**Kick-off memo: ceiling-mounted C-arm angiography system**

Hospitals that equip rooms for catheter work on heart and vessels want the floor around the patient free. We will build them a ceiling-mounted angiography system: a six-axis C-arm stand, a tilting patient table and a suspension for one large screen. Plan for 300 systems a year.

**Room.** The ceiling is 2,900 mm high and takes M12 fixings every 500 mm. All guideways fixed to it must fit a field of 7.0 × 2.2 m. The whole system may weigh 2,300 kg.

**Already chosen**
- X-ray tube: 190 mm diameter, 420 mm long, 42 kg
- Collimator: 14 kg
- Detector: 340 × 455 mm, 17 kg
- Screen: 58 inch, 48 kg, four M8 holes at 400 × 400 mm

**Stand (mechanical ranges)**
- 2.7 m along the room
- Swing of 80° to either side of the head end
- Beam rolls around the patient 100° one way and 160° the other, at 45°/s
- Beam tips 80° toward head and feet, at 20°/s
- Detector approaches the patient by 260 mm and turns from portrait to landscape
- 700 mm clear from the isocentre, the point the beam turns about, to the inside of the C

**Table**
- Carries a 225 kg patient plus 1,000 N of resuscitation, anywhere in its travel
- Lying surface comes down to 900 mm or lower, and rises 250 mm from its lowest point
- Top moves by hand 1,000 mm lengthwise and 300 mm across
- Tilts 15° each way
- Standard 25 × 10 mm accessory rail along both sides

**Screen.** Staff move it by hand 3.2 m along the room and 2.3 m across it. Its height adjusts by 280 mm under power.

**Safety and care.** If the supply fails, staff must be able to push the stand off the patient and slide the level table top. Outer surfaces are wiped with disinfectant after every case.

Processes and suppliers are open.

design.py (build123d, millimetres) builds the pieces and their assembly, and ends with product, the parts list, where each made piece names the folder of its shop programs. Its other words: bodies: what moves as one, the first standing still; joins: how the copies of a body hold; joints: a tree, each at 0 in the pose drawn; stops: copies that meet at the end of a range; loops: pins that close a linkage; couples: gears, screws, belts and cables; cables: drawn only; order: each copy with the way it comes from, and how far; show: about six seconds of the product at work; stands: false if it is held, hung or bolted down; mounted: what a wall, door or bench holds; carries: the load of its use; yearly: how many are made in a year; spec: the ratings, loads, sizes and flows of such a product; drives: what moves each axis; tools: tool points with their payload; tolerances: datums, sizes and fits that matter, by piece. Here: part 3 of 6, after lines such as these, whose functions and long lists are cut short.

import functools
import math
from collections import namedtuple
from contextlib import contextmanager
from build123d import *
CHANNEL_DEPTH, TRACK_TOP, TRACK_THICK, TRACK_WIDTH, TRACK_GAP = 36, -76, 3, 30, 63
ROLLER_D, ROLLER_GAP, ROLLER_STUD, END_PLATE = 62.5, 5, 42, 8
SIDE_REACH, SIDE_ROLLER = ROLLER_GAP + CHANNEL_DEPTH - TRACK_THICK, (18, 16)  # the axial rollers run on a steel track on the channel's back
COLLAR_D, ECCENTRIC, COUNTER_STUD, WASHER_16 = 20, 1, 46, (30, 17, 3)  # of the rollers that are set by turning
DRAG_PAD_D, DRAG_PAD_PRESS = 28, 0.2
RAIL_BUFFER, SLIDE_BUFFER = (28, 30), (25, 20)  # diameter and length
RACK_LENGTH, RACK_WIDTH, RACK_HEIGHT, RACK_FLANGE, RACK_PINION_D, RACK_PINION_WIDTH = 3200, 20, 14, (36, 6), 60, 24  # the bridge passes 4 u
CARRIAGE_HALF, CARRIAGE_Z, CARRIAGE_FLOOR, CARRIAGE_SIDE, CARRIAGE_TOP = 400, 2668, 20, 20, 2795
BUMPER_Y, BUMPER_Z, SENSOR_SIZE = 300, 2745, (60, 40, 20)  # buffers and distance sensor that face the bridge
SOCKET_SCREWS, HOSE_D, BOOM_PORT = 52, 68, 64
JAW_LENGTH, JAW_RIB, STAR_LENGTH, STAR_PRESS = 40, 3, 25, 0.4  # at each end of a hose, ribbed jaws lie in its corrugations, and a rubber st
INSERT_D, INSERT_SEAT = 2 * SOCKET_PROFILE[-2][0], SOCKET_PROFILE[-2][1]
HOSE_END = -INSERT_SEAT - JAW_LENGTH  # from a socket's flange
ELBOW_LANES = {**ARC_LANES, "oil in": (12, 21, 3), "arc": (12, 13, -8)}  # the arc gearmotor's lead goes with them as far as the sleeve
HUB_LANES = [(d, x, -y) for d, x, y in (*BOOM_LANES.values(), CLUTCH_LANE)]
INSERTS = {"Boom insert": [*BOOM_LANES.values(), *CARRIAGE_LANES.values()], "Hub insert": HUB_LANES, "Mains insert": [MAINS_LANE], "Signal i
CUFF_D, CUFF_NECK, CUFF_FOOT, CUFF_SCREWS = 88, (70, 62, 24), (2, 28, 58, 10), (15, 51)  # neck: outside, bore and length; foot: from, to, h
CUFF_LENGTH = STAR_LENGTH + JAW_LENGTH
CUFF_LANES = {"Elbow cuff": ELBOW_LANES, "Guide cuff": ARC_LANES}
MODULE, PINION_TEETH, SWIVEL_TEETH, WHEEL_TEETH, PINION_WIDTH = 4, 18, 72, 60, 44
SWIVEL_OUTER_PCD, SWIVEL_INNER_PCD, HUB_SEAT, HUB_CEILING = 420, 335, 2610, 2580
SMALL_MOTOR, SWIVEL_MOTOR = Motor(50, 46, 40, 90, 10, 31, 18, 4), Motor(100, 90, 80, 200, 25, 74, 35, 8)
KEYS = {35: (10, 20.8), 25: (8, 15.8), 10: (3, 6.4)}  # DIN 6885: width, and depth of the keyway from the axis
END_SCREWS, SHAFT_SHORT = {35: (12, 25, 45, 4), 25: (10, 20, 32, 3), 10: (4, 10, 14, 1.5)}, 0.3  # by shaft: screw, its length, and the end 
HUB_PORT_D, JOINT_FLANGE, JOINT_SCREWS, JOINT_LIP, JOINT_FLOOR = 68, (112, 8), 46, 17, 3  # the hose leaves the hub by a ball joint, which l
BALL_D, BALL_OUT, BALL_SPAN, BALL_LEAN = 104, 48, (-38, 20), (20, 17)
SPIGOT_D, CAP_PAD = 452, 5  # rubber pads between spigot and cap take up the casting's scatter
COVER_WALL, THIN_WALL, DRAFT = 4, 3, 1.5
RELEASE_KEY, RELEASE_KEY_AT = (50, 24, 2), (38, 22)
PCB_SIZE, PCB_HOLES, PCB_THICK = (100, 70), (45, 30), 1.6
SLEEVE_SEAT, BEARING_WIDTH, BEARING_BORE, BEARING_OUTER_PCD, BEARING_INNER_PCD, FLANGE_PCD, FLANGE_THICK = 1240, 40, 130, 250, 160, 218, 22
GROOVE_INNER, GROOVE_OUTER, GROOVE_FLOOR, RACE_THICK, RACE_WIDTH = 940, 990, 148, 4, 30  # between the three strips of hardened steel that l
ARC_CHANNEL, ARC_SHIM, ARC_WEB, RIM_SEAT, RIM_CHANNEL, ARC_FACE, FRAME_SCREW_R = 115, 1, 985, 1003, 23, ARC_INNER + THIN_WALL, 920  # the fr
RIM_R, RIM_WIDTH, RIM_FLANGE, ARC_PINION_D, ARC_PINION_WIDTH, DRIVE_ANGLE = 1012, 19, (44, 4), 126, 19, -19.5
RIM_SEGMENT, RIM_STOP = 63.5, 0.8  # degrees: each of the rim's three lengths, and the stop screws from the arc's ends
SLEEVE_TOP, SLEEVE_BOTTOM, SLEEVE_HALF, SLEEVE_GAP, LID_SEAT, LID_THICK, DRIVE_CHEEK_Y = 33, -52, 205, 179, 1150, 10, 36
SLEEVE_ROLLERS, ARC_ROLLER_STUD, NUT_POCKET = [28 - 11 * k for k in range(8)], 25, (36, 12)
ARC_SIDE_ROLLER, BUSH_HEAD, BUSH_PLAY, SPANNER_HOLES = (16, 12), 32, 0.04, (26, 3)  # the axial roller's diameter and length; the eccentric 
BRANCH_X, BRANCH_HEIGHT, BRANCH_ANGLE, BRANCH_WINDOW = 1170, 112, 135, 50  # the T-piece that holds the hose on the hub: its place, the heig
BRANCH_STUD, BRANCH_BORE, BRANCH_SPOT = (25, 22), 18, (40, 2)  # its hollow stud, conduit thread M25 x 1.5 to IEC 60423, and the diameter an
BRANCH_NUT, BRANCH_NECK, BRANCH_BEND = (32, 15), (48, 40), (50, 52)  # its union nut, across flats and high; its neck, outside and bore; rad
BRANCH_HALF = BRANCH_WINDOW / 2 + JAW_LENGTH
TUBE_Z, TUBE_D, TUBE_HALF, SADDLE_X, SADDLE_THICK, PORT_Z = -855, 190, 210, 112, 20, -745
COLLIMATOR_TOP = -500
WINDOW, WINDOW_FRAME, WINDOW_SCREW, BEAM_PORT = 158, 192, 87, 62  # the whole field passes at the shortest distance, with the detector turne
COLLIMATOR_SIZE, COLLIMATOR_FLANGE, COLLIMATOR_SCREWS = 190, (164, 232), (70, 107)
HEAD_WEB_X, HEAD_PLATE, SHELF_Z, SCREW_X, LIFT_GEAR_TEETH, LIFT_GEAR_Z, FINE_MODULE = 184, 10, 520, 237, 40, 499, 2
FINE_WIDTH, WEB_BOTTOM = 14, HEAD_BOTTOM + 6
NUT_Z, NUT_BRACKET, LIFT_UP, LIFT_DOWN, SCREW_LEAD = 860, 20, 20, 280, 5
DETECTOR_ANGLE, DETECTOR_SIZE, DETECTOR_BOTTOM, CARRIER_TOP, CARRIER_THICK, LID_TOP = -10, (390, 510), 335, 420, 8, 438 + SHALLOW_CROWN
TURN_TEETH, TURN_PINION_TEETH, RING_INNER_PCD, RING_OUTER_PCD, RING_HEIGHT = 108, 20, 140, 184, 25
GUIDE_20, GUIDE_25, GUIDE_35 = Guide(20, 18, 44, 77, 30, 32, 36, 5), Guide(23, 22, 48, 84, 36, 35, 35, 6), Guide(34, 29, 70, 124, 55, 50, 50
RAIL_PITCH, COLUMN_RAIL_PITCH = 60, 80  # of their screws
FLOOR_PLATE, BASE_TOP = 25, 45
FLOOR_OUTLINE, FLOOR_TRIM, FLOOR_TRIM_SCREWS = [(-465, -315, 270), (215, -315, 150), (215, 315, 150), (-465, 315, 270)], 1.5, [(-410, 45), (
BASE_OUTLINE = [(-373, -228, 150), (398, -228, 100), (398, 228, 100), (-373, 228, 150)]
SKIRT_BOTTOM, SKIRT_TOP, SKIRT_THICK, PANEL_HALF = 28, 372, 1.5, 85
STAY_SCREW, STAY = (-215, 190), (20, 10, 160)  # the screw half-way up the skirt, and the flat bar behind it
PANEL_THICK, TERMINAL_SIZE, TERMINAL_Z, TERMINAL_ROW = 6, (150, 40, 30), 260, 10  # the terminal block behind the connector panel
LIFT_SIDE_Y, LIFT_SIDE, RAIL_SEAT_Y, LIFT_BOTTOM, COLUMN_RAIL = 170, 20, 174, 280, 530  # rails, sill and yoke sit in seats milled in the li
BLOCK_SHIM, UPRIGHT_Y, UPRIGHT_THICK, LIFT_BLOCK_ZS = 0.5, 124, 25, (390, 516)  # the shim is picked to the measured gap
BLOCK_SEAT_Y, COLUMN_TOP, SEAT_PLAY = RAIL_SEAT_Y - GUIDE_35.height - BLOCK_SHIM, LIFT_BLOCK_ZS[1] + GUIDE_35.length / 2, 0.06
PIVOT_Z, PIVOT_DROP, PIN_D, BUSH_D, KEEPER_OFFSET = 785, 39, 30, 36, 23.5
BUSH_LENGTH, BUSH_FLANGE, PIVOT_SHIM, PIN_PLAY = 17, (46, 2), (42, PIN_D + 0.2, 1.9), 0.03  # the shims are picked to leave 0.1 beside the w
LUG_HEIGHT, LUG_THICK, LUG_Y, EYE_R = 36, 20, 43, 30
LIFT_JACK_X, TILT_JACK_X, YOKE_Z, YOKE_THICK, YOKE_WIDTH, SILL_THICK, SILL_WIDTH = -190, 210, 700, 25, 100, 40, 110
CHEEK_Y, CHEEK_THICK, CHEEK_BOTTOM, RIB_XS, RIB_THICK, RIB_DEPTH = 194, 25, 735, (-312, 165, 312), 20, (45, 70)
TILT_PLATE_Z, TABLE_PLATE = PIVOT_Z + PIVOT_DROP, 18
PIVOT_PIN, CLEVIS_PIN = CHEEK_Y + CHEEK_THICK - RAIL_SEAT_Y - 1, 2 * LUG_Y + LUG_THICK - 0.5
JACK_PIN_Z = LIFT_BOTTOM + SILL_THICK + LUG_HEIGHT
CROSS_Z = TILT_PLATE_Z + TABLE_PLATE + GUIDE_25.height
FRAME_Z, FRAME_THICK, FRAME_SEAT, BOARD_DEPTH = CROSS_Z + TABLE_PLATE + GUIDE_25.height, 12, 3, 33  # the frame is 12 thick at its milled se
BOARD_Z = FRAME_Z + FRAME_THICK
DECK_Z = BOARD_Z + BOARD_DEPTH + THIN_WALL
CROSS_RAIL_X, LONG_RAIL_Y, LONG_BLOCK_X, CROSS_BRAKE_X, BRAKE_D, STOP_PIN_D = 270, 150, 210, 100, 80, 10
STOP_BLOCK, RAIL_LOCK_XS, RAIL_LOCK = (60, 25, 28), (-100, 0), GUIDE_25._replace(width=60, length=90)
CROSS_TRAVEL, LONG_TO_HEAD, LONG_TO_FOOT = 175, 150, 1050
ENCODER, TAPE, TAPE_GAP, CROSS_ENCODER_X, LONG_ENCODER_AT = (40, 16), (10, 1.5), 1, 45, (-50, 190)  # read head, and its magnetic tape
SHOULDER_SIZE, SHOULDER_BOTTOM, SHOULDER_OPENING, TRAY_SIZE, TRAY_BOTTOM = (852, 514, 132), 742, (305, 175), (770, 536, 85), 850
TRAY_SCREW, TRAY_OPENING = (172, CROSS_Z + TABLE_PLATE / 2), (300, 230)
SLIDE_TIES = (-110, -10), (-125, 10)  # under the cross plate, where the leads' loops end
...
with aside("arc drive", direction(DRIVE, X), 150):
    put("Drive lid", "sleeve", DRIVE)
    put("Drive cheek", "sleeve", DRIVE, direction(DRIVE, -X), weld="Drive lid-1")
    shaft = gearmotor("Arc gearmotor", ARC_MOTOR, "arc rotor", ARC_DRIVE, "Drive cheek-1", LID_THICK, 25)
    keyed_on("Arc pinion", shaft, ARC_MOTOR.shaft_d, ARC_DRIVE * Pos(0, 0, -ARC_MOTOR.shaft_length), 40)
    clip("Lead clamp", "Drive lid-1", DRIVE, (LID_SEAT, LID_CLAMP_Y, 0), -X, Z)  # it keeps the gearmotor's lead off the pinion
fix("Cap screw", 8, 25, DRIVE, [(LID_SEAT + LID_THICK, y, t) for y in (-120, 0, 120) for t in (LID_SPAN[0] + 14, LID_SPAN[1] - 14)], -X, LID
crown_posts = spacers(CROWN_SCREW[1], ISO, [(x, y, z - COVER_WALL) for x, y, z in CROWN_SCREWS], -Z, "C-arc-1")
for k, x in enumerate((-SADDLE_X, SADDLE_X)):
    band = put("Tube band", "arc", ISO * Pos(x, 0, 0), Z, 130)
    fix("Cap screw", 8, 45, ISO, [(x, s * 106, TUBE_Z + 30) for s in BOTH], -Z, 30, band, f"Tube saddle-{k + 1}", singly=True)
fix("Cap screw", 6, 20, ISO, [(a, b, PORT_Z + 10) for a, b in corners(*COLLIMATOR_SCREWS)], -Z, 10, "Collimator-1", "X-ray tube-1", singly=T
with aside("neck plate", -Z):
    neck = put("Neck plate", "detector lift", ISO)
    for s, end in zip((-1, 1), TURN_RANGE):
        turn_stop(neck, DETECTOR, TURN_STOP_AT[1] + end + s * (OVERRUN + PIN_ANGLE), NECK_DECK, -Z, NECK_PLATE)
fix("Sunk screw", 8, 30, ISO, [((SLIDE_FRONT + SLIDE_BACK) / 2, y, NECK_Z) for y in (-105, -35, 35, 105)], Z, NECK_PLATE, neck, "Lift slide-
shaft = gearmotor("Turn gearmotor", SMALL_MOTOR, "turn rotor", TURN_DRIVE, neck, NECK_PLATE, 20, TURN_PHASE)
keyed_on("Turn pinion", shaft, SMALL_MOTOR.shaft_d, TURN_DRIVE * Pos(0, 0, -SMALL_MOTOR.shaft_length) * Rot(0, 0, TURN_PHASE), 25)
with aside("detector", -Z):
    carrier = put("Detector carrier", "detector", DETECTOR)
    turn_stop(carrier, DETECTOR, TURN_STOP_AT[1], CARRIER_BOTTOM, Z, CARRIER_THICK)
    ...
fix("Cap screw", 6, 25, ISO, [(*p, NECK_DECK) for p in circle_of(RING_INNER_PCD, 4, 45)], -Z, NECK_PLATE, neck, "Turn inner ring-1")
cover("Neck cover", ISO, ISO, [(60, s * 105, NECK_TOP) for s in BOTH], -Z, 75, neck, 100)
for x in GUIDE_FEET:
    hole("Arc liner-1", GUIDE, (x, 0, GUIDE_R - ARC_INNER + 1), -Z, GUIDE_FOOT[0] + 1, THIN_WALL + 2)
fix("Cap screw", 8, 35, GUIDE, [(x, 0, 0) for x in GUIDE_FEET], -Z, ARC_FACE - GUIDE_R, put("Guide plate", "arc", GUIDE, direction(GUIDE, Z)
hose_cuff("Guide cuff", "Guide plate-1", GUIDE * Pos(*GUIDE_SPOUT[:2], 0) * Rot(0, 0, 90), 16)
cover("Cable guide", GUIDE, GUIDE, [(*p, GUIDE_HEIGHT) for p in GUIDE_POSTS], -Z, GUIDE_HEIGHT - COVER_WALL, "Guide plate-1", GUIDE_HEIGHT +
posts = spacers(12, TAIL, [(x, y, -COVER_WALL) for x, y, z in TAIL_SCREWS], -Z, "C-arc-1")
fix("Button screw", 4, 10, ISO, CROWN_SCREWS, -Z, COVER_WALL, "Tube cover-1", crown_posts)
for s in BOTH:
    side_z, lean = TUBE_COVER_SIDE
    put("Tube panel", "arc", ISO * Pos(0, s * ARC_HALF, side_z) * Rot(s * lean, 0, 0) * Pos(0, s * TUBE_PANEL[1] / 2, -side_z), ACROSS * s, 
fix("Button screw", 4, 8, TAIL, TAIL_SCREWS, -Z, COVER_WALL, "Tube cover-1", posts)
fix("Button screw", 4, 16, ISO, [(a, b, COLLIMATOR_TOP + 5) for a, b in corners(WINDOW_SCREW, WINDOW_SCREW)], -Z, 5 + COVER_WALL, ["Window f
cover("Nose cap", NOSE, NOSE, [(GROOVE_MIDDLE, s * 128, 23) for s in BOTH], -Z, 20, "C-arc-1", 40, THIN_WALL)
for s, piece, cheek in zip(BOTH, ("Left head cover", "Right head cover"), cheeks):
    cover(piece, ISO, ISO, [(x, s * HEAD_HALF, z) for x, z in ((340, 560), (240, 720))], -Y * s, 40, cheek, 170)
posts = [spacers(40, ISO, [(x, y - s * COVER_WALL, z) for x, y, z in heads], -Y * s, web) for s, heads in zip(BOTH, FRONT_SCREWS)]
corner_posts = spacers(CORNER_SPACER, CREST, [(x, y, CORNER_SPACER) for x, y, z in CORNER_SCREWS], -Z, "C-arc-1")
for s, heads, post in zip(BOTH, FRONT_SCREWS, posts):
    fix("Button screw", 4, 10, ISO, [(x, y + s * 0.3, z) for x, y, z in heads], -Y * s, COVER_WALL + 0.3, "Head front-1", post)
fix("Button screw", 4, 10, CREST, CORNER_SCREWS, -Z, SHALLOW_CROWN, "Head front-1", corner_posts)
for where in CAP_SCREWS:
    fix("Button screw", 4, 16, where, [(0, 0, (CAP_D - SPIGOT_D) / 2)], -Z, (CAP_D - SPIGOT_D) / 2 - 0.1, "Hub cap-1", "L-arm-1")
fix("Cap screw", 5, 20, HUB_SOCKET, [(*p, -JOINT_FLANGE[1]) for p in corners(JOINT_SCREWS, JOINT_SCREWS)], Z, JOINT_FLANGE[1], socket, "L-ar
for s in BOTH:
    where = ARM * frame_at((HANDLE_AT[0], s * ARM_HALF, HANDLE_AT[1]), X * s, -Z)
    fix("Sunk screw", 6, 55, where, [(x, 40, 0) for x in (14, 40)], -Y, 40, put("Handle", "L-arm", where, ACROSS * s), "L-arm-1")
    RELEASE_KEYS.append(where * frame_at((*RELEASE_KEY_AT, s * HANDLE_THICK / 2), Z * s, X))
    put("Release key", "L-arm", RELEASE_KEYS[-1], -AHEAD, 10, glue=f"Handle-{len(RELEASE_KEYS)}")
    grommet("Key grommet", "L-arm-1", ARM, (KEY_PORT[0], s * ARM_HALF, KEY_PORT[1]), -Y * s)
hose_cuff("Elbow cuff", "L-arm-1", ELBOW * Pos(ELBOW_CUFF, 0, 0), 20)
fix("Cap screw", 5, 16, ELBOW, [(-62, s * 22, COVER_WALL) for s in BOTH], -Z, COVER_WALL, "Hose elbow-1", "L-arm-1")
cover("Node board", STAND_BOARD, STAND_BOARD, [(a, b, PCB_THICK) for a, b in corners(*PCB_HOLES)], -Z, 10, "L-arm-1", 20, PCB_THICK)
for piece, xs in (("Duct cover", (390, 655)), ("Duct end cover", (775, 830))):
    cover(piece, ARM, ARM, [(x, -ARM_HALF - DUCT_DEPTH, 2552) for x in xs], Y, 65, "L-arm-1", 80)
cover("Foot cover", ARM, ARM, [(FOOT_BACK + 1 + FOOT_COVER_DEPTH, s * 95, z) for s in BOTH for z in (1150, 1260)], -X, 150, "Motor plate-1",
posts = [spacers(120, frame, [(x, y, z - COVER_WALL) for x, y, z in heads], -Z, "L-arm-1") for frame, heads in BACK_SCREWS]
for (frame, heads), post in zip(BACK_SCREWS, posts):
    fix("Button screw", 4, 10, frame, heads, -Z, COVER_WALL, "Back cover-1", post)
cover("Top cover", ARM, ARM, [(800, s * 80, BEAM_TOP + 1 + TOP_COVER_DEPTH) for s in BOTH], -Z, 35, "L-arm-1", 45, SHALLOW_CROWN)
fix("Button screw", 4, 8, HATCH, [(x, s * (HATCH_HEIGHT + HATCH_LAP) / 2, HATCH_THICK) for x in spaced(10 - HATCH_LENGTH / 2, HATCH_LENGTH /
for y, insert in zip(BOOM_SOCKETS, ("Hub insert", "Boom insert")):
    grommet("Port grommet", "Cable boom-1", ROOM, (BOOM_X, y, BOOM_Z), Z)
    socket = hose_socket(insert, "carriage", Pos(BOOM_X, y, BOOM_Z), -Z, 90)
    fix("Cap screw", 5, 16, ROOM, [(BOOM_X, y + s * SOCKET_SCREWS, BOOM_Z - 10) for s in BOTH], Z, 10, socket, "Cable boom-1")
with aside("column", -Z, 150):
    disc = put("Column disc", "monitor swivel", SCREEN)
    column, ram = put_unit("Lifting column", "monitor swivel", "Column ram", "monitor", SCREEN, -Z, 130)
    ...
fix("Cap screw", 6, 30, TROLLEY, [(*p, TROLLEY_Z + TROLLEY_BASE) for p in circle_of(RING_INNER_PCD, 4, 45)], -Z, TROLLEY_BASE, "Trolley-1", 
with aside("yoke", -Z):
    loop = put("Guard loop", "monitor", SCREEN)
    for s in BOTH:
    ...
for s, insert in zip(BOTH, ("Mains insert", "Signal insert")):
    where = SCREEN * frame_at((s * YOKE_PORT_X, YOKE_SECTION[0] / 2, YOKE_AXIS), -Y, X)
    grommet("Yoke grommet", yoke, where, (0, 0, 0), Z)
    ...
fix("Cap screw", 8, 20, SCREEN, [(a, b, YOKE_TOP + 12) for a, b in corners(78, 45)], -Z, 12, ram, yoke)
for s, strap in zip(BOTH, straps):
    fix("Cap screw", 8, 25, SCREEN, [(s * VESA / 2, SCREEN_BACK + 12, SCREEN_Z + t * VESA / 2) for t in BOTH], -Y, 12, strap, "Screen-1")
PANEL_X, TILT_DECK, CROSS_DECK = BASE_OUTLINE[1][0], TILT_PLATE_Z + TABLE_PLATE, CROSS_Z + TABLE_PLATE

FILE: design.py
with aside("table base", Z):
    base = put("Table base", "room", TABLE)
    web = put("Column web", "room", TABLE, Z, weld=base)
    uprights = [put("Column upright", "room", TABLE * Rot(0, 0, a), Z, 550, weld=[base, web]) for a in (0, 180)]
    panel = put("Connector panel", "room", TABLE, Z, weld=base)
    guard = put("Panel guard", "room", TABLE, X, weld=panel)
    put("Guard floor", "room", TABLE, -Z, weld=[panel, guard])
    stays = [put("Skirt stay", "room", TABLE * Pos(STAY_SCREW[0], s * BASE_OUTLINE[2][1], BASE_TOP) * Rot(0, 0, 90 - 90 * s), Z, weld=base) for s in BOTH]
    for s, upright in zip(BOTH, uprights):  # the sides of the seats take the top's moment off the screws
        shim = put("Block shim", "room", place_of(upright), Y * s, 10)
        guide_blocks(35, GUIDE_35, [TABLE * frame_at((0, s * RAIL_SEAT_Y, z), -Y * s, Z) for z in LIFT_BLOCK_ZS], upright, BLOCK_SEAT_Y + BLOCK_SHIM - UPRIGHT_Y + UPRIGHT_THICK, 30, [shim])
fix("Cap screw", 12, 40, TABLE, [(x, s * 150, BASE_TOP) for x in (-290, -120, 120) for s in BOTH], -Z, BASE_TOP - FLOOR_PLATE, base, "Floor plate-1")
for s in BOTH:
    trim = put("Floor trim", "room", TABLE * Pos(0, 0, FLOOR_PLATE + FLOOR_TRIM / 2) * Rot(90 - 90 * s, 0, 0), Y * s, 240)
    fix("Button screw", 4, 10, TABLE, [(x, s * y, FLOOR_PLATE + FLOOR_TRIM) for x, y in FLOOR_TRIM_SCREWS], -Z, FLOOR_TRIM, trim, "Floor plate-1")
SOCKET_AT = {"lift": (-52, 72), "tilt": (0, 72), "cabinet": (52, 72), "first module": (-63, 122), "second module": (21, 122), "touch screen": (63, 122), "foot switch": (-21, 122)}
for y, z in SOCKET_AT.values():
    where = TABLE * frame_at((PANEL_X, y, z), X, Y)
    hole(panel, where, (0, 0, 0), -Z, 24, PANEL_THICK + 1)
    fix("Button screw", 4, 8, where, [(a, b, 3) for a, b in corners(15, 15)], -Z, 3, put("Panel socket", "room", where, X, 30), panel)
TERMINALS = TABLE * frame_at((PANEL_X - PANEL_THICK, 0, TERMINAL_Z), -X, -Y)
fix("Button screw", 4, 10, TERMINALS, [(s * (TERMINAL_SIZE[0] / 2 + 7), 0, 4) for s in BOTH], -Z, 4, put("Terminal block", "room", TERMINALS, -X, 30), panel)
put("Foot switch", "room", TABLE * Pos(*FOOT_SWITCH_AT, 0), Z)
put_unit("Lift jack", "room", "Lift jack rod", "table lift", TABLE * Pos(LIFT_JACK_X, 0, BASE_TOP), Z, COLUMN_TOP)
fix("Cap screw", 8, 25, TABLE, [(LIFT_JACK_X + a, b, BASE_TOP + 12) for a, b in corners(35, 62)], -Z, 12, "Lift jack-1", base, singly=True, then=Z * YOKE_Z)
put("Skirt", "room", TABLE, Z, 700)
for s, stay in zip(BOTH, stays):
    fix("Button screw", 4, 10, TABLE, [(STAY_SCREW[0], s * (BASE_OUTLINE[2][1] + SKIRT_THICK), STAY_SCREW[1])], -Y * s, SKIRT_THICK, "Skirt-1", stay)
    fix("Button screw", 4, 10, TABLE, [(x, s * (BASE_OUTLINE[2][1] + SKIRT_THICK), BASE_TOP - 9) for x in (-200, 275)], -Y * s, SKIRT_THICK, "Skirt-1", base)


def keeper(on, where, then=None):
    """A washer that laps over the end of a pin."""
    tap(on, where, (0, 0, 0), -Z, 8, 16)
    put("Wide washer", body_of(on), where, [direction(where, Z) * 10, then] if then else direction(where, Z), 10)
    fix("Button screw", 8, 16, where, [(0, 0, 2)], -Z, 2, [], on, then=then)


def clevis(lugs, where, then=None):
    """A pin that slides through the jack's eye by hand, between two keepers."""
    hole(lugs[0], where, (0, LUG_Y + LUG_THICK / 2, 0), -Y, PIN_D, LUG_THICK + 1, ream=True)
    put("Clevis pin", body_of(lugs[0]), where * frame_at((0, -CLEVIS_PIN / 2, 0), Y), -Y, CLEVIS_PIN / 2 + CHEEK_Y + CHEEK_THICK + 2)
    for s, lug in zip(BOTH, lugs):
        keeper(lug, where * frame_at((KEEPER_OFFSET, s * (LUG_Y + LUG_THICK / 2), 0), Y * s), then)


def lift_side(piece, s, *moves):
    """With its bush, its rail and the ledge for the cover."""
    with aside(piece.lower(), *moves):
        side = put(piece, "table lift", TABLE)
        hole(side, TABLE, (0, s * LIFT_SIDE_Y, PIVOT_Z), Y * s, BUSH_D, LIFT_SIDE + 1, ream=True)
        put("Pivot bush", "table lift", TABLE * frame_at((0, s * (LIFT_SIDE_Y + LIFT_SIDE), PIVOT_Z), Y * s), Y * s, press=side)
        guide_rail("Column rail", GUIDE_35, TABLE * frame_at((0, s * RAIL_SEAT_Y, LIFT_BOTTOM + COLUMN_RAIL / 2), -Y * s, Z), side, range(-200, 201, COLUMN_RAIL_PITCH), 30)
        ledge = put("Cover ledge", "table lift", TABLE * Rot(0, 0, 90 - 90 * s), Y * s)
        fix("Cap screw", 6, 35, TABLE, [(t * 55, s * LIFT_SIDE_Y, LEDGE_Z - LEDGE_THICK / 2) for t in BOTH], Y * s, LIFT_SIDE, side, ledge)
    return side, ledge


JACK_FOOT, JACK_EYE = (TABLE * Pos(TILT_JACK_X, 0, z) for z in (JACK_PIN_Z, PIVOT_Z))
with aside("lift frame", Z, 450):  # bolted from milled pieces, so that its rails are parallel and a known width apart
    far_side, far_ledge = lift_side("Far lift side", 1)
    with aside("sill", -Y, 20):
        sill = put("Lift sill", "table lift", TABLE)
        lugs = put("Lug", "table lift", [JACK_FOOT * Pos(0, s * LUG_Y, 0) for s in BOTH], Z, weld=sill)
        put_unit("Tilt jack", "tilt jack", "Tilt jack rod", "tilt rod", JACK_FOOT, Z, 80)
        clevis(lugs, JACK_FOOT)
    yoke = put("Lift yoke", "table lift", TABLE, -Y, 20)
    near_side, near_ledge = lift_side("Lift side", -1, -Y)
    outside, grip = LIFT_SIDE_Y + LIFT_SIDE, LIFT_SIDE_Y + LIFT_SIDE - RAIL_SEAT_Y
    for s, side in zip(BOTH, (far_side, near_side)):
        for into, x, z, screw in ((sill, TILT_JACK_X, LIFT_BOTTOM + SILL_THICK / 2, ("Cap screw", 12, 40)), (yoke, LIFT_JACK_X, YOKE_Z + YOKE_THICK / 2, ("Sunk screw", 10, 35))):
            dowels(10, 30, TABLE, [(x, s * outside, z)], -Y * s, grip, side, into)
            fix(*screw, TABLE, [(x + t * 32, s * outside, z) for t in BOTH], -Y * s, grip, side, into)
fix("Cap screw", 12, 45, TABLE, [(LIFT_JACK_X, 0, YOKE_Z + YOKE_THICK)], -Z, YOKE_THICK, yoke, "Lift jack rod-1")
ENCODER_HEIGHT = GUIDE_25.height - TAPE[1] - TAPE_GAP


def encoder(on, where):
    """A read head, screwed from under its plate."""
    head = put("Slide encoder", body_of(on), where, Z, 10)
    fix("Cap screw", 4, 25, where, [(s * 12, 0, -TABLE_PLATE) for s in BOTH], Z, TABLE_PLATE, on, head)


with aside("tilt frame", Z, 100):
    cradle = put("Tilt plate", "table tilt", TABLE)
    ears = put("Tilt cheek", "table tilt", [TABLE * Rot(0, 0, a) for a in (0, 180)], -Z, weld=cradle)
    ribs = put("Tilt rib", "table tilt", [TABLE * Pos(x, 0, 0) for x in RIB_XS], -Z, 100, weld=[cradle, *ears])
    lugs = put("Tilt lug", "table tilt", [JACK_EYE * Pos(0, s * LUG_Y, 0) for s in BOTH], -Z, 90, weld=[cradle, *ribs[1:]])
    cheek_ledges = [put("Cheek ledge", "table tilt", place_of(ear), Y * s, weld=ear) for s, ear in zip(BOTH, ears)]
    guide_blocks(25, GUIDE_25, [TABLE * frame_at((a, b, CROSS_Z), -Z, Y) for a, b in corners(CROSS_RAIL_X, 43)], cradle, TABLE_PLATE, 25)
    CROSS_BRAKE = put("Slide brake", "table tilt", TABLE * Pos(CROSS_BRAKE_X, 0, TILT_DECK), Z)
    fix("Cap screw", 6, 30, place_of(CROSS_BRAKE), [(s * 12, 0, -TABLE_PLATE) for s in BOTH], Z, TABLE_PLATE, cradle, CROSS_BRAKE)
    encoder(cradle, TABLE * Pos(CROSS_ENCODER_X, 0, TILT_DECK) * Rot(0, 0, 90))
for s, ear in zip(BOTH, ears):
    hole(ear, TABLE, (0, s * (CHEEK_Y + CHEEK_THICK), PIVOT_Z), -Y * s, PIN_D - PIN_PRESS, CHEEK_THICK + 1, ream=True)
    put("Pivot shim", "table tilt", TABLE * frame_at((0, s * CHEEK_Y, PIVOT_Z), -Y * s), -Z, 80)
    put("Pivot pin", "table tilt", TABLE * frame_at((0, s * (CHEEK_Y + CHEEK_THICK), PIVOT_Z), -Y * s), Y * s, 50, press=ear)
    keeper(ear, TABLE * frame_at((s * KEEPER_OFFSET, s * (CHEEK_Y + CHEEK_THICK), PIVOT_Z), Y * s))
clevis(lugs, JACK_EYE, X * 300 - Z * 220)


def hung(pieces, s, ledge, inside, z, way):
    """Covers with an angle glued inside, which lies on a ledge."""
    where = TABLE * Rot(0, 0, 90 - 90 * s)
    with aside(f"{pieces[0].lower()} {s}", way):
        first = put(pieces[0], body_of(ledge), where, Y * s)
        angle = put("Cover angle", body_of(ledge), where * Pos(0, inside, z), -Y * s, glue=first)
        for piece in pieces[1:]:
            put(piece, body_of(ledge), where, Y * s, glue=angle)
    fix("Button screw", 5, 12, where, [(t * LEDGE_SCREW[0], inside - LEDGE_SCREW[1], z + THIN_WALL) for t in BOTH], -Z, THIN_WALL, angle, ledge)


APRON_HALF = PEDESTAL_HALF[1] - THIN_WALL - APRON_GAP
for s, ledge, piece in zip(BOTH, (far_ledge, near_ledge), ("Far pedestal cover", "Near pedestal cover")):
    hung([piece], s, ledge, PEDESTAL_HALF[1] - THIN_WALL, LEDGE_Z, [Y * s * 280])
for s, ledge in zip(BOTH, cheek_ledges):
    hung(["Tilt apron", "Shoulder panel"], s, ledge, APRON_HALF - THIN_WALL, CHEEK_LEDGE_Z, [Y * s * (APRON_GAP - 1), Z * 260])
for a in (0, 180):
    where = TABLE * Rot(0, 0, a)
    for piece, heads in (("Shoulder end", [(320, s * 150) for s in BOTH]), ("Shoulder side", [(s * 150, 191) for s in BOTH])):
        fix("Button screw", 4, 12, where, [(*p, TILT_DECK + COVER_WALL) for p in heads], -Z, COVER_WALL, put(piece, "table tilt", where, Z, 130), cradle)

# ---------------------------------------------------------------- table: floating top
with aside("cross slide", -Y, 400):
    slide = put("Cross plate", "table cross", TABLE)
    for s in BOTH:
        guide_rail("Cross rail", GUIDE_25, TABLE * frame_at((s * CROSS_RAIL_X, 0, CROSS_Z), -Z, Y), slide, range(-240, 241, RAIL_PITCH), 25)
    guide_blocks(25, GUIDE_25, [TABLE * frame_at((a, b, FRAME_Z), -Z, X) for a, b in corners(LONG_BLOCK_X, LONG_RAIL_Y)], slide, TABLE_PLATE, 25)
    for where in (TABLE * frame_at((x, s * LONG_RAIL_Y, FRAME_Z), -Z, X) for x in RAIL_LOCK_XS for s in BOTH):
        lock = put("Rail lock", "table cross", where, Z, 10)
        fix("Cap screw", RAIL_LOCK.screw, 25, where, [(a, b, RAIL_LOCK.height + TABLE_PLATE) for a, b in corners(RAIL_LOCK.along / 2, RAIL_LOCK.across / 2)], -Z, TABLE_PLATE, slide, lock)
    LONG_BRAKE = put("Slide brake", "table cross", TABLE * Pos(0, 0, CROSS_DECK), Z)
    fix("Cap screw", 6, 30, place_of(LONG_BRAKE), [(s * 12, 0, -TABLE_PLATE) for s in BOTH], Z, TABLE_PLATE, slide, LONG_BRAKE)
    encoder(slide, TABLE * Pos(*LONG_ENCODER_AT, CROSS_DECK))
    put("Cross tape", "table cross", TABLE * Pos(CROSS_ENCODER_X, 0, CROSS_Z) * Rot(0, 0, 90), -Z, 10, glue=slide)
    for p in SLIDE_TIES:
        clip("Cable tie mount", slide, TABLE, (*p, CROSS_Z), -Z, X)
STOP_REACH = BRAKE_D / 2 + SLIDE_BUFFER[1]


def end_stop(on, underside, thickness, at, way, *moves):
    """A block under a slide, whose buffer points along way and meets the brake's body."""
    where = TABLE * frame_at((*at, underside - STOP_BLOCK[2] / 2), way, Z.cross(way))
    with aside(f"stop at {at}", *moves):
        copy = put("Stop block", body_of(on), where)
        buffer, = studded("Slide buffer", 8, END_PLATE, where, [(0, 0, 0)], -Z, copy)
    for s in BOTH:
        tap(copy, where, (s * 18, STOP_BLOCK[2] / 2, -STOP_BLOCK[1] / 2), -Y, 8, 14)
    fix("Sunk screw", 8, 25 if thickness < TABLE_PLATE else 30, where, [(s * 18, STOP_BLOCK[2] / 2 + thickness, -STOP_BLOCK[1] / 2) for s in BOTH], -Y, thickness, on, copy)
    return buffer


CROSS_STOPS = [end_stop(slide, CROSS_Z, TABLE_PLATE, (CROSS_BRAKE_X, s * (CROSS_TRAVEL + STOP_REACH)), -Y * s, Y * s, 60) for s in BOTH]
TRAY_SIDE = TRAY_SIZE[1] / 2 - (TRAY_SCREW[1] - TRAY_BOTTOM) * tan(DRAFT)
for a in (0, 180):
    where = TABLE * Rot(0, 0, a)
    for s in BOTH:
        put("Rubber pad", "table cross", where * frame_at((TRAY_SCREW[0], s * CROSS_PLATE_HALF[1], TRAY_SCREW[1]), Y * s), direction(where, Y * s), 10)
    tray = put("Tray half", "table cross", where, Z)
    fix("Button screw", 4, 12, where, [(320, s * 100, CROSS_DECK + THIN_WALL) for s in BOTH], -Z, THIN_WALL, tray, slide)
    for s in BOTH:
        fix("Button screw", 4, 16, where, [(TRAY_SCREW[0], s * TRAY_SIDE, TRAY_SCREW[1])], -Y * s, TRAY_SIDE - CROSS_PLATE_HALF[1], tray, slide)
LONG_RAIL_X = (LONG_TO_HEAD - LONG_TO_FOOT) / 2
with aside("top frame", -X, 700):
    frame = put("Top frame", "table top", TABLE)
    for p in FIXTURE_HOLES:
        hole(frame, TABLE, (*p, BOARD_Z), -Z, CLEARANCE[5], FRAME_THICK + FRAME_SEAT + 1)
    put("Frame bar", "table top", [TABLE * Pos(0, s * (FRAME_HALF - FRAME_BAR / 2), BOARD_Z) for s in BOTH], Z, weld=frame)
    put("Lower frame bar", "table top", [TABLE * Pos(0, s * (FRAME_HALF - FRAME_BAR / 2), FRAME_Z - FRAME_SEAT - LOWER_BAR) for s in BOTH], -Z, weld=frame)
    put("Long tape", "table top", TABLE * Pos(LONG_ENCODER_AT[0] + LONG_RAIL_X, LONG_ENCODER_AT[1], FRAME_Z), -Z, 10, glue=frame)
    for s in BOTH:
        guide_rail("Long rail", GUIDE_25, TABLE * frame_at((LONG_RAIL_X, s * LONG_RAIL_Y, FRAME_Z), -Z, X), frame, range(-840, 841, RAIL_PITCH), 20)
LONG_STOPS = [end_stop(frame, FRAME_Z, FRAME_THICK, at, way, *moves) for at, way, moves in (((LONG_TO_HEAD + STOP_REACH, 0), -X, (X, 400)), ((-LONG_TO_FOOT - STOP_REACH, 0), X, (-Z, 40)))]
put("Top board", "table top", TABLE, Z)
BOARD_SCREWS = [(x, s * 180) for x in (-1320, -1000, -600, -200, 250) for s in BOTH]
for p in BOARD_SCREWS:
    hole("Top board-1", TABLE, (*p, BOARD_Z + BOARD_DEPTH), -Z, CLEARANCE[8], BOARD_DEPTH + 1, bore=(26, BOARD_DEPTH - 18))
put("Wide washer", "table top", [TABLE * Pos(*p, BOARD_Z + 18) for p in BOARD_SCREWS], Z, 30)
fix("Cap screw", 8, 30, TABLE, [(*p, BOARD_Z + 20) for p in BOARD_SCREWS], -Z, 20, [], frame, BOARD_DEPTH - 20)
put("Deck cover", "table top", TABLE, Z, rests="Top board-1")  # the rail's sleeves pin it
for s in BOTH:
    put("Rail sleeve", "table top", [TABLE * frame_at((x, s * FRAME_HALF, SIDE_RAIL_Z), Y * s) for x in SLEEVE_XS], Y * s, 35)
hole("Rail sleeve-1", place_of("Rail sleeve-1"), (0, 0, 0), Z, CLEARANCE[8], SIDE_RAIL_Y - FRAME_HALF + 1)
put("Accessory rail", "table top", TABLE, Z, 70)
for s in BOTH:
    fix("Sunk screw", 8, 60, TABLE, [(x, s * (SIDE_RAIL_Y + SIDE_RAIL[0]), SIDE_RAIL_Z) for x in SLEEVE_XS], -Y * s, SIDE_RAIL_Y + SIDE_RAIL[0] - FRAME_HALF, "Accessory rail-1", frame)
    for x in SLEEVE_XS:
        hole("Deck cover-1", TABLE, (x, s * (DECK_HALF + 1), SIDE_RAIL_Z), -Y * s, SLEEVE_D + 0.5, 6)
put("Mattress", "table top", TABLE, Z, rests=["Top board-1", "Deck cover-1"])
put("Head pad", "table top", TABLE * Pos(*HEAD_PAD_AT, DECK_Z + MATTRESS_THICK), Z, rests="Mattress-1")

def on_the_rail(x, side):
    """At the accessory rail's lower outer edge; y points away from the table."""
    return TABLE * Pos(x, side * (SIDE_RAIL_Y + SIDE_RAIL[0]), SIDE_RAIL_Z - SIDE_RAIL[1] / 2) * Rot(0, 0, 90 - 90 * side)


def set_screws(d, length, into, frame, places, wall):
    """A place is where a screw's tip bears, and the way it points."""
    SCREWS[f"Set screw M{d}x{length}"] = "Set screw", d, length
    for at, way in places:
        tap(into, frame, at - way * wall, way, d, wall + PITCH[d])
        put(f"Set screw M{d}x{length}", body_of(into), frame * frame_at(at - way * length, -way), direction(frame, -way), wall + 3)


def rail_clamp(x, side):
    where = on_the_rail(x, side)
    copy = put("Rail clamp", "table top", where, Z, 50)
    set_screws(8, 12, copy, where, [(Vector(s * 45, 0, 12), -Y) for s in BOTH], CLAMP_WEB)
    return copy, where


def through_the_lid(piece, where, points):
    """A keyed fitting on its sealing washer, drawn down by a nut."""
    for part, z, way, travel in (("Panel seal", 0, Z, 10), (piece, 0, Z, PANEL_BODY + 2), ("Panel nut", -COVER_WALL, -Z, PANEL_BODY)):
        put(part, "table top", [where * Pos(*p, MODULE_HEIGHT + z) for p in points], way, travel)


MODULES, MODULE_HEIGHT, SHELF_THICK = [], MODULE_BASE + MODULE_TOP, BRACKET_SHELF - BRACKET_BOTTOM
LID_CROWN = MODULE_HEIGHT - COVER_WALL
for x, knob, button in zip(MODULE_XS, ("Pan knob", "Post cap"), ("Stop button", "Blanking plug")):
    hook = on_the_rail(x, -1)
    MODULES.append(where := hook * Pos(0, MODULE_OUT, BRACKET_SHELF))
    with aside(f"module {x}", [Z * (BRACKET_LIP + 0.5), -Y * 40]):
        bracket = put("Module bracket", "table top", hook)
        tub = put("Module base", "table top", where, Z)
        studded("Cord grip", *GLAND_STUD, where, [(*CORD_AT, -SHELF_THICK)], Z, bracket)
        hole(tub, where, (*CORD_AT, 0), Z, 10, COVER_WALL + 1)
        cover("Node board", where * Pos(0, MODULE_BOARD_Y, COVER_WALL + 8), where, [(a, b + MODULE_BOARD_Y, COVER_WALL + 8 + PCB_THICK) for a, b in corners(*PCB_HOLES)], -Z, 8, bracket, 40, PCB_THICK, through=[tub], grip=COVER_WALL)
        hole(tub, where, (*PAN_KNOB_AT, 0), Z, POST_SPIGOT + 0.5, COVER_WALL + 1)
        post = put("Knob post", "table top", where * Pos(*PAN_KNOB_AT, 0), Z, 30)
        hole(post, place_of(post), (-POST_D / 2, 0, POST_PORT[1]), X, POST_PORT[0], POST_D / 2)  # for the knob's lead
        tap(post, place_of(post), (0, 0, LID_CROWN), -Z, KNOB_STUD[0], KNOB_STUD[1] - COVER_WALL)
        fix("Sunk screw", 8, 30, where, [(*PAN_KNOB_AT, -SHELF_THICK)], Z, SHELF_THICK, bracket, post)
        with aside(f"module top {x}", Z):
            lid = put("Module top", "table top", where)
            bosses = [where * frame_at((*p, LID_CROWN - LID_BOSS[1]), -Z, X) for p in corners(*LID_SCREWS)]
            put("Thread insert", "table top", bosses, -Z, 10, press=lid)
            pillars = put("Spacer M4x40", "table top", bosses, -Z, SPACER_STUD + 2)
            put("Module seal", "table top", where, -Z, 60)
            through_the_lid("Joystick", where, JOYSTICKS)
            through_the_lid(button, where, [STOP_BUTTON_AT])
            put("Keypad", "table top", where * Pos(*KEYPAD_AT, MODULE_HEIGHT), Z, 10, glue=lid)
        fix("Cap screw", 4, 25, where, [(*p, -SHELF_THICK) for p in corners(*LID_SCREWS)], Z, SHELF_THICK + COVER_WALL, [bracket, tub], pillars)
        for piece in ("Panel seal", knob):
            put(piece, "table top", where * Pos(*PAN_KNOB_AT, MODULE_HEIGHT), Z, KNOB_STUD[1] + 2)
        leg_x, leg_y, leg_z = GUARD_PATH[0]
        for s in BOTH:
            hole(bracket, where, (s * leg_x, BRACKET_REACH - MODULE_OUT, leg_z), -Y, GUARD_D + 0.1, BRACKET_REACH - MODULE_OUT - leg_y + 1)
        put("Module guard", "table top", where, -Y, 40)
        set_screws(5, 10, bracket, where, [(Vector(s * (leg_x - GUARD_D / 2), GUARD_SCREW, leg_z), X * s) for s in BOTH], BRACKET_LENGTH / 2 + leg_x - GUARD_D / 2)
    tips = [Vector(s * THUMB_X, -SIDE_RAIL[0] / 2, 0) for s in BOTH]
    for tip in tips:
        tap(bracket, hook, tip + Z * BRACKET_BOTTOM, Z, THUMB_SCREW[0], BRACKET_JAW - BRACKET_BOTTOM)
    put("Thumb screw", "table top", [hook * frame_at(tip - Z * THUMB_SCREW[1], -Z) for tip in tips], -Z, THUMB_SCREW[1] + 2)
clamp, TOUCH_CLAMP = rail_clamp(TOUCH_X, 1)
put("Touch post", "table top", TOUCH_CLAMP, Y)
fix("Cap screw", 6, 25, TOUCH_CLAMP, [(0, CLAMP_WEB + POST_BAR[0], z) for z in (-2, 20)], -Y, POST_BAR[0], "Touch post-1", clamp)
TOUCH = TOUCH_CLAMP * Pos(*POST_PATH[1]) * Rot(90 - TOUCH_LEAN, 0, 0) * Pos(0, TOUCH_RISE, POST_BAR[0] / 2)  # on the back of the touch screen: z toward the user
put_unit("Touch screen", "table top", "Touch glass", "table top", TOUCH, direction(TOUCH, Z))
fix("Cap screw", 6, 20, TOUCH, [(0, s * 35, -POST_BAR[0]) for s in BOTH], Z, POST_BAR[0], "Touch post-1", "Touch screen-1")
clamp, CURTAIN = rail_clamp(CURTAIN_X, -1)
put("Curtain arm", "table top", CURTAIN, -Y, 20)
fix("Cap screw", 8, 30, CURTAIN, [(s * 22, CLAMP_WEB + CURTAIN_BAR[0], 9) for s in BOTH], -Y, CURTAIN_BAR[0], "Curtain arm-1", clamp)
hole("Curtain arm-1", CURTAIN, (-45, CLAMP_WEB + CURTAIN_BAR[0], 12), -Y, 6, CURTAIN_BAR[0] + 1)  # for the key to the clamp's screw
for k in range(4):
    s = (-1) ** k
    where = CURTAIN * Pos(CURTAIN_FIRST + k * CURTAIN_PITCH, CURTAIN_OUT, 12) * Rot(0, 0, 90 - 90 * s) * Pos(0, CURTAIN_BAR[0] / 2, 0)
    fix("Button screw", 5, 12, where, [(t * 60, CURTAIN_STRIP[2], 0) for t in BOTH], -Y, CURTAIN_STRIP[2], put("Curtain strip", "table top", where, direction(where, Y), 20), "Curtain arm-1")


# ================================================================ bought parts
def make_screw(name):
    kind, d, length = SCREWS[name]
    heads = {"Cap screw": [(d / 2, 0), (CAP_HEAD[d] / 2, 0), (CAP_HEAD[d] / 2, d), (0, d)], "Sunk screw": [(d / 2, -0.62 * d), (1.12 * d, 0), (0, 0)], "Set screw": [(d / 2, 0), (0, 0)],
             "Button screw": [(d / 2, 0), (0.95 * d, 0), (0.95 * d, 0.1 * d), (0.5 * d, 0.55 * d), (0, 0.55 * d)]}[kind]
    with BuildPart() as piece:
        lathe([(0, -length), (d / 2, -length), *heads])
        plate(hexagon(KEY_SIZE[d] * (1 if kind == "Cap screw" else 0.65)), 0.4 * d, level(heads[-1][1] - 0.4 * d), CUT)
    return piece.part


def make_spacer(name):
    length = SPACERS[name]
    with BuildPart() as piece:
        plate(hexagon(7), length)
        rod((0, 0, 0), -Z, 4, SPACER_STUD)
        rod((0, 0, length), -Z, 4, min(length - 0.5, 11), CUT)
    return piece.part


def make_pin(d, length):
    lead = min(d / 10, 1)
    with BuildPart() as piece:
        lathe([(0, 0), (d / 2 - lead, 0), (d / 2, lead), (d / 2, length - lead), (d / 2 - lead, length), (0, length)])
    return piece.part


def stud_roller(wheel_d, width, stud, collar=0):
    """The wheel on its stud, which has a key's socket in its end, and may wear an eccentric collar."""
    top = ROLLER_GAP + width
    lathe([(0, -stud), (8, -stud), (8, 0), (15, 0), (15, ROLLER_GAP), (wheel_d / 2 - 1, ROLLER_GAP), (wheel_d / 2, ROLLER_GAP + 1), (wheel_d / 2, top - 1), (wheel_d / 2 - 1, top), (0, top)])
    if collar:
        rod((ECCENTRIC, 0, 0), -Z, COLLAR_D, collar)
    plate(hexagon(8), 6, level(-stud), CUT)


def make_rail_roller():
    d, length = SIDE_ROLLER
    with BuildPart() as piece:
        stud_roller(ROLLER_D, TRACK_WIDTH, ROLLER_STUD)
        rod((-length / 2, 0, SIDE_REACH - d / 2), X, d, length)
    return piece.part


COUNTER_COLLAR, ARC_COLLAR = CARRIAGE_SIDE - 1, SLEEVE_HALF - SLEEVE_GAP - NUT_POCKET[1] - 1


def make_counter_roller():
    with BuildPart() as piece:
        stud_roller(ROLLER_D, TRACK_WIDTH, COUNTER_STUD, COUNTER_COLLAR)
    return piece.part


def make_arc_roller():
    (d, length), width, reach = ARC_SIDE_ROLLER, 22, SLEEVE_GAP - GROOVE_FLOOR - 0.1
    with BuildPart() as piece:
        stud_roller(GROOVE_OUTER - GROOVE_INNER - 0.2, width, ARC_ROLLER_STUD)
        rod((0, -length / 2, reach - d / 2), Y, d, length)  # the axial roller, on the hardened floor of the race
    return piece.part


def make_drag_pad():
    reach = SIDE_REACH + DRAG_PAD_PRESS
    with BuildPart() as piece:
        lathe([(0, -ROLLER_STUD), (8, -ROLLER_STUD), (8, 0), (DRAG_PAD_D / 2, 0), (DRAG_PAD_D / 2, reach - 10), (DRAG_PAD_D / 2 - 2, reach - 10), (DRAG_PAD_D / 2 - 2, reach, 2), (0, reach)])
    return piece.part


def make_washer(outer_d, bore, thickness):
    with BuildPart() as piece:
        extrude(ring(outer_d, bore), thickness, dir=Z)
    return piece.part


def make_lock_nut():
    with BuildPart() as piece:
        plate(hexagon(24), 14.8)
        rod((0, 0, 0), Z, 22.6, 19.6)
        rod((0, 0, 0), Z, 16, 19.6, CUT)
    return piece.part


def make_thin_nut():
    with BuildPart() as piece:
        plate(hexagon(24), 8)
        rod((0, 0, 0), Z, 16, 8, CUT)
    return piece.part


def make_peel_shim():
    with BuildPart() as piece:
        extrude(ring(24, CLEARANCE[8]), ARC_SHIM, dir=Z)
    return piece.part


def make_distance_sensor():
    with BuildPart() as piece:
        add(pillow(centred(*SENSOR_SIZE[:2], 4), SENSOR_SIZE[2], 2))
        plate(centred(SENSOR_SIZE[0] + 24, SENSOR_SIZE[1], 4), 4)
        drill(piece, "Distance sensor")
    return piece.part


def make_clip(name):
    bore, height, d, length = CLIPS[name]
    wall, width = 1.5 + bore / 15, 2 * d + 2
    with BuildPart() as piece:
        rod((0, 0, 0), Z, 2 * d, height)
        rod((-width / 2, 0, height), X, bore + 2 * wall, width)
        rod((-width / 2, 0, height), X, bore + 0.4, width, CUT)
        rod((0, 0, 0), -Z, d, length)
    return piece.part


def hose_jaws(mouth):
    """A ribbed bore for the corrugated hose; z of mouth points inward."""
    r = HOSE_D / 2 + 0.2
    ribs = [(r - depth, z + s * JAW_RIB / 2) for z in spaced(8, JAW_LENGTH - 8, 4) for depth, s in ((0, -1), (JAW_RIB, -1), (JAW_RIB, 1), (0, 1))]
    add(turned([(0, -1), (r, -1), *ribs, (r, JAW_LENGTH), (0, JAW_LENGTH)], mouth), mode=CUT)


def cable_star(face, lanes):
    add([bar((x, y, 0), Z, d - STAR_PRESS, STAR_LENGTH).moved(face) for d, x, y in lanes], mode=CUT)


def make_hose_insert(name):
    r, top = INSERT_D / 2 + 0.02, STAR_LENGTH - HOSE_END
    with BuildPart() as piece:
        lathe([(0, INSERT_SEAT), (r - 1, INSERT_SEAT), (r, INSERT_SEAT + 1), (r, top), (0, top)])
        hose_jaws(Pos(0, 0, INSERT_SEAT))
        cable_star(Pos(0, 0, -HOSE_END), INSERTS[name])
    return piece.part


def make_hose_cuff(name, height):
    (neck_d, bore, neck), (start, end, half, thickness) = CUFF_NECK, CUFF_FOOT
    with BuildPart() as piece:
        add(turned([(bore / 2, -neck), (neck_d / 2, -neck), (neck_d / 2, 0), (CUFF_D / 2, 0, 2), (CUFF_D / 2, CUFF_LENGTH, 3), (0, CUFF_LENGTH), (0, 0), (bore / 2, 0)], frame_at((0, 0, height), X)))
        block((start, end), (-30, 30), (0, height))
        plate(rectangle(start, end, -half, half, 6), thickness)
        hose_jaws(frame_at((CUFF_LENGTH, 0, height), -X))
        cable_star(frame_at((0, 0, height), X, Y), CUFF_LANES[name].values())
        drill(piece, name)
    return piece.part


def make_hose_branch():
    (d, stud), (across, nut), (neck_d, bore) = BRANCH_STUD, BRANCH_NUT, BRANCH_NECK
    with BuildPart() as piece:
        add(turned([(0, -BRANCH_HALF), (CUFF_D / 2, -BRANCH_HALF, 3), (CUFF_D / 2, BRANCH_HALF, 3), (0, BRANCH_HALF)], frame_at((0, 0, BRANCH_HEIGHT), X)))
        lathe([(0, -stud), (d / 2 - 1, -stud), (d / 2, 1 - stud), (d / 2, nut), (neck_d / 2, nut, 2), (neck_d / 2, BRANCH_HEIGHT), (0, BRANCH_HEIGHT)])
        plate(hexagon(across), nut)
        for s in BOTH:
            hose_jaws(frame_at((s * BRANCH_HALF, 0, BRANCH_HEIGHT), -X * s))
        rod((-BRANCH_WINDOW / 2, 0, BRANCH_HEIGHT), X, HOSE_D + 0.4, BRANCH_WINDOW, CUT)  # the hose runs straight through
        lathe([(0, nut + STAR_LENGTH), (bore / 2, nut + STAR_LENGTH), (bore / 2, BRANCH_HEIGHT), (0, BRANCH_HEIGHT)], CUT)
        cable_star(Pos(0, 0, nut), [(ELBOW_LANES["arc"][0], 0, 0)])
        rod((0, 0, nut), -Z, BRANCH_BORE, nut + stud, CUT)
    return piece.part

def make_hose_joint():
    (size, thickness), spigot = JOINT_FLANGE, HUB_PORT_D - 3
    with BuildPart() as piece:
        plate(centred(size, size, 8), thickness, level(-thickness))
        lathe([(0, -BALL_OUT - JOINT_LIP), (size / 2 - 1, -BALL_OUT - JOINT_LIP, 2), (size / 2 - 1, 0), (spigot / 2, 0), (spigot / 2, STAR_LENGTH - JOINT_FLOOR), (0, STAR_LENGTH - JOINT_FLOOR)])
        add(Solid.make_sphere(BALL_D / 2 + 0.2).moved(Pos(0, 0, -BALL_OUT)) & brick((-size, size), (-size, size), (-size, -JOINT_FLOOR)), mode=CUT)
        rod((0, 0, -JOINT_FLOOR), -Z, CUFF_NECK[1], BALL_OUT, CUT)
        cable_star(Pos(0, 0, -JOINT_FLOOR) * Rot(0, 0, -90), HUB_LANES)
        drill(piece, "Hose joint")
    return piece.part


def make_hose_ball():
    with BuildPart() as piece:
        Sphere(BALL_D / 2)
        block((-BALL_D, BALL_D), (-BALL_D, BALL_D), BALL_SPAN, Mode.INTERSECT)
        hose_jaws(Pos(0, 0, BALL_SPAN[0]))
        lathe([(0, 0), (CUFF_NECK[1] / 2, 0), (HOSE_D / 2 + 10, BALL_SPAN[1]), (0, BALL_SPAN[1])], CUT)  # flared for the leads
    return piece.part


def make_release_key():
    with BuildPart() as piece:
        plate(centred(*RELEASE_KEY[:2], 6), RELEASE_KEY[2])
    return piece.part


def make_cord_grip():
    d, length = GLAND_STUD
    with BuildPart() as piece:
        plate(hexagon(13), 5)
        lathe([(0, -length), (d / 2, -length), (d / 2, 0), (6, 0), (6, 18, 2), (0, 18)])
        rod((0, 0, -length), Z, CORD_D + 0.2, length + 18, CUT)
    return piece.part


def make_slide_encoder():
    with BuildPart() as piece:
        plate(centred(*ENCODER, 2), ENCODER_HEIGHT)
        drill(piece, "Slide encoder")
    return piece.part


def make_tape(travel):
    with BuildPart() as piece:
        plate(centred(travel + ENCODER[0] + 10, TAPE[0]), TAPE[1], level(-TAPE[1]))
    return piece.part


def make_foot_switch():
    length, width, height = FOOT_SWITCH
    with BuildPart() as piece:
        add(pillow(centred(length, width, 25), height, 6))
        for x in spaced(70 - length / 2, length / 2 - 70, 3):  # fluoroscopy, room light, exposure
            plate([(15 - width / 2, height - 2), (width / 2 - 75, height - 2), (width / 2 - 75, height + 22, 5), (15 - width / 2, height + 6, 3)], 90, end_plane(x - 45))
        plate([(width / 2 - 85, height - 2), (width / 2 - 6, height - 2), (width / 2 - 6, 70, 10), (width / 2 - 55, 70, 12)], length - 50, end_plane(25 - length / 2))  # hood over the switches
        add(bent(ring(8), [(s * 70, width / 2 - y, z) for s, y, z in ((1, 20, 60), (1, 20, 190), (1, 80, 190), (-1, 80, 190), (-1, 20, 190), (-1, 20, 60))], 14))  # carrying handle
    return piece.part


def make_rubber_pad():
    with BuildPart() as piece:
        extrude(ring(12, CLEARANCE[4]), CAP_PAD, dir=Z)
    return piece.part


def make_buffer(d, length, stud_d=8, stud=END_PLATE):
    with BuildPart() as piece:
        lathe([(0, -stud), (stud_d / 2, -stud), (stud_d / 2, 0), (d / 2, 0), (d / 2, length, 3), (0, length)])
    return piece.part


def output_shaft(motor, play=0, mode=Mode.ADD):
    """What lies in the case: the journal, and the hub between its two bearings."""
    rod((0, 0, -1), Z, motor.shaft_d + play, 0.8 * motor.height + 1 + play, mode)
    rod((0, 0, 0.2 * motor.height - play), Z, 1.6 * motor.shaft_d + play, 0.4 * motor.height + 2 * play, mode)


def make_gearmotor(name, motor):
    half, axis = motor.box / 2, (0, 0, motor.height / 2)
    with BuildPart() as piece:
        plate(centred(motor.box, motor.box, motor.box / 12), motor.height)
        rod(axis, X, motor.motor_d, half + 0.75 * motor.motor_length)
        rod(axis, X, 0.85 * motor.motor_d, half + motor.motor_length)  # brake and encoder
        output_shaft(motor, 0.1, CUT)
        drill(piece, name)
    return piece.part


def make_lift_servo():
    with BuildPart() as piece:
        plate(centred(60, 60, 6), 100)
        rod((0, 0, 0), Z, 54, 135)  # brake and encoder
        output_shaft(SMALL_MOTOR, 0.1, CUT)
        drill(piece, "Lift servo")
    return piece.part


def keyed_end(d, start, seat, end):
    """A shaft end with a parallel key, up to a shoulder."""
    width, depth = KEYS[d]
    rod((0, 0, start + SHAFT_SHORT), Z, d - 0.02, seat)
    rod((0, 0, start + seat), Z, 1.25 * d, end - start - seat)
    block((0, depth - 0.2), (0.01 - width / 2, width / 2 - 0.01), (start + 2, start + seat - 1))


def make_motor_shaft(name, motor, seat):
    with BuildPart() as piece:
        keyed_end(motor.shaft_d, -motor.shaft_length, seat, -0.1)
        output_shaft(motor)
        drill(piece, name)
    return piece.part


def make_end_washer(shaft_d):
    screw, _, d, thickness = END_SCREWS[shaft_d]
    with BuildPart() as piece:
        extrude(ring(d, CLEARANCE[screw]), thickness, dir=Z)
    return piece.part


def make_wide_washer():
    with BuildPart() as piece:
        extrude(ring(24, 8.4), 2, dir=Z)  # DIN 9021
    return piece.part


def make_grommet(name):
    hole_d, wall, bore = GROMMETS[name]
    r = hole_d / 2 - 0.05
    with BuildPart() as piece:
        lathe([(bore / 2, -2), (r + 2.5, -2), (r + 2.5, 0), (r, 0), (r, wall), (r + 0.75, wall), (r - 0.5, wall + 1.8), (bore / 2, wall + 1.8)])
    return piece.part


def make_pivot_bush():
    with BuildPart() as piece:
        extrude(ring(BUSH_D + 0.05, PIN_D + 0.1), BUSH_LENGTH - BUSH_FLANGE[1], dir=-Z)
        extrude(ring(BUSH_FLANGE[0], PIN_D + 0.1), BUSH_FLANGE[1], dir=Z)
    return piece.part


def make_rack():
    with BuildPart() as piece:
        block((0, RACK_LENGTH), (-RACK_WIDTH / 2, RACK_WIDTH / 2), (-RACK_HEIGHT, 0))  # to the pitch line
        block((0, RACK_LENGTH), (0, RACK_FLANGE[0]), (-RACK_FLANGE[1], 0))
        drill(piece, "Rack")
    return piece.part


def make_rack_pinion(pitch_d, width, bore):
    with BuildPart() as piece:
        rod((0, 0, 0), Z, pitch_d - 0.4, width)
        keyed_bore(bore, width)
    return piece.part


def race(free_r, race_r, bottom, top, middle, play=0):
    """One ring of a four-point bearing, from its free side to its raceway."""
    lathe([(free_r, bottom), (race_r + play, bottom), (race_r + play, middle - 4), (race_r + play + 4, middle), (race_r + play, middle + 4), (race_r + play, top), (free_r, top)])


def make_swivel_outer_ring():
    with BuildPart() as piece:
        race(230, 190, HUB_SEAT + 10, RING_TOP, HUB_SEAT + 30, 0.1)
        drill(piece, "Swivel outer ring")
    return piece.part


def make_swivel_inner_ring():
    with BuildPart() as piece:
        race(130, 190, HUB_SEAT, RING_TOP - 10, HUB_SEAT + 30)
        extrude(level(HUB_SEAT) * teeth(MODULE, SWIVEL_TEETH, -0.2, 1.25, 0.85), 50, dir=Z, mode=CUT)
        drill(piece, "Swivel inner ring")
    return piece.part


def make_propeller_ring(name, free_r, play):
    with BuildPart() as piece:
        race(free_r, 98, 0, BEARING_WIDTH, BEARING_WIDTH / 2, play)
        drill(piece, name)
    return piece.part


def make_small_inner_ring(name):
    with BuildPart() as piece:
        race(60, 80, 5, RING_HEIGHT, RING_HEIGHT / 2)
        drill(piece, name)
    return piece.part


def make_small_outer_ring(name, geared):
    with BuildPart() as piece:
        race(103, 80, 0, RING_HEIGHT - 5, RING_HEIGHT / 2, 0.1)
        if geared:
            extrude(Face(teeth(FINE_MODULE, TURN_TEETH, 0.1).outer_wire(), [Wire.make_circle(102)]), RING_HEIGHT - 5, dir=Z)
        drill(piece, name)
    return piece.part


def rail_profile(guide, play=0):
    side = [(a * guide.rail_width + play, b * guide.rail_height + play * (b == 1)) for a, b in ((0.5, 0), (0.5, 0.4), (0.38, 0.52), (0.38, 0.66), (0.5, 0.78), (0.5, 1))]
    return side + [(-y, z) for y, z in reversed(side)]


def make_profile_rail(name, guide, length):
    with BuildPart() as piece:
        plate(rail_profile(guide), length, end_plane(-length / 2))
        drill(piece, name)
    return piece.part


def make_runner_block(name, guide):
    with BuildPart() as piece:
        block((-guide.length / 2, guide.length / 2), (-guide.width / 2, guide.width / 2), (0.3 * guide.rail_height, guide.height))
        plate(rail_profile(guide, 0.05), guide.length, end_plane(-guide.length / 2), CUT)
        drill(piece, name)
    return piece.part


def make_gear_rim():
    flange = RIM_SEAT + RIM_FLANGE[1]
    side = [(RIM_SEAT, RIM_FLANGE[0] / 2), (flange, RIM_FLANGE[0] / 2), (flange, RIM_WIDTH / 2), (RIM_R, RIM_WIDTH / 2)]  # to the pitch line
    with BuildPart() as piece:
        add(about_arc(outline(side + [(r, -y) for r, y in reversed(side)]), 0.002 - RIM_SEGMENT / 2, RIM_SEGMENT / 2 - 0.002))
        drill(piece, "Gear rim")
    return piece.part


def make_x_ray_tube():
    with BuildPart() as piece:
        add(turned([(0, -TUBE_HALF), (TUBE_D / 2, -TUBE_HALF, 25), (TUBE_D / 2, TUBE_HALF, 25), (0, TUBE_HALF)], frame_at((0, 0, TUBE_Z), X)))
        plate(centred(*COLLIMATOR_FLANGE, 8), PORT_Z - TUBE_Z - 40, level(TUBE_Z + 40))
        rod((0, 0, PORT_Z), -Z, BEAM_PORT, 6, CUT)
        drill(piece, "X-ray tube")
    return piece.part


def make_collimator():
    with BuildPart() as piece:
        plate(centred(*COLLIMATOR_FLANGE, 8), 10, level(PORT_Z))
        plate(centred(COLLIMATOR_SIZE, COLLIMATOR_SIZE, 8), COLLIMATOR_TOP - COVER_WALL - PORT_Z - 10, level(PORT_Z + 10))
        plate(centred(WINDOW, WINDOW, 5), 10, level(COLLIMATOR_TOP - COVER_WALL - 10), CUT)  # shutters
        drill(piece, "Collimator")
    return piece.part


def make_flat_detector():
    with BuildPart() as piece:
        plate(centred(340, 455, 15), CARRIER_BOTTOM - DETECTOR_BOTTOM - COVER_WALL, level(DETECTOR_BOTTOM + COVER_WALL))
        drill(piece, "Flat detector")
    return piece.part


def make_screw_bearing():
    with BuildPart() as piece:
        plate(centred(50, 50, 5), 35, level(SHELF_TOP))
        rod((0, 0, SHELF_TOP), Z, 10.06, 35, CUT)
        rod((0, 0, SHELF_TOP + 5), Z, 26.1, 20.1, CUT)  # the pair of angular-contact bearings
        drill(piece, "Screw bearing")
    return piece.part


def make_ball_screw():
    with BuildPart() as piece:
        lathe([(0, SHELF_Z), (5, SHELF_Z), (5, SHELF_TOP + 35.05), (8, SHELF_TOP + 35.05), (8, NUT_Z + 80), (0, NUT_Z + 80)])
        rod((0, 0, SHELF_TOP + 5.05), Z, 26, 20)
        keyed_end(SMALL_MOTOR.shaft_d, LIFT_GEAR_Z, FINE_WIDTH, SHELF_TOP - 0.1)
        drill(piece, "Ball screw")
    return piece.part
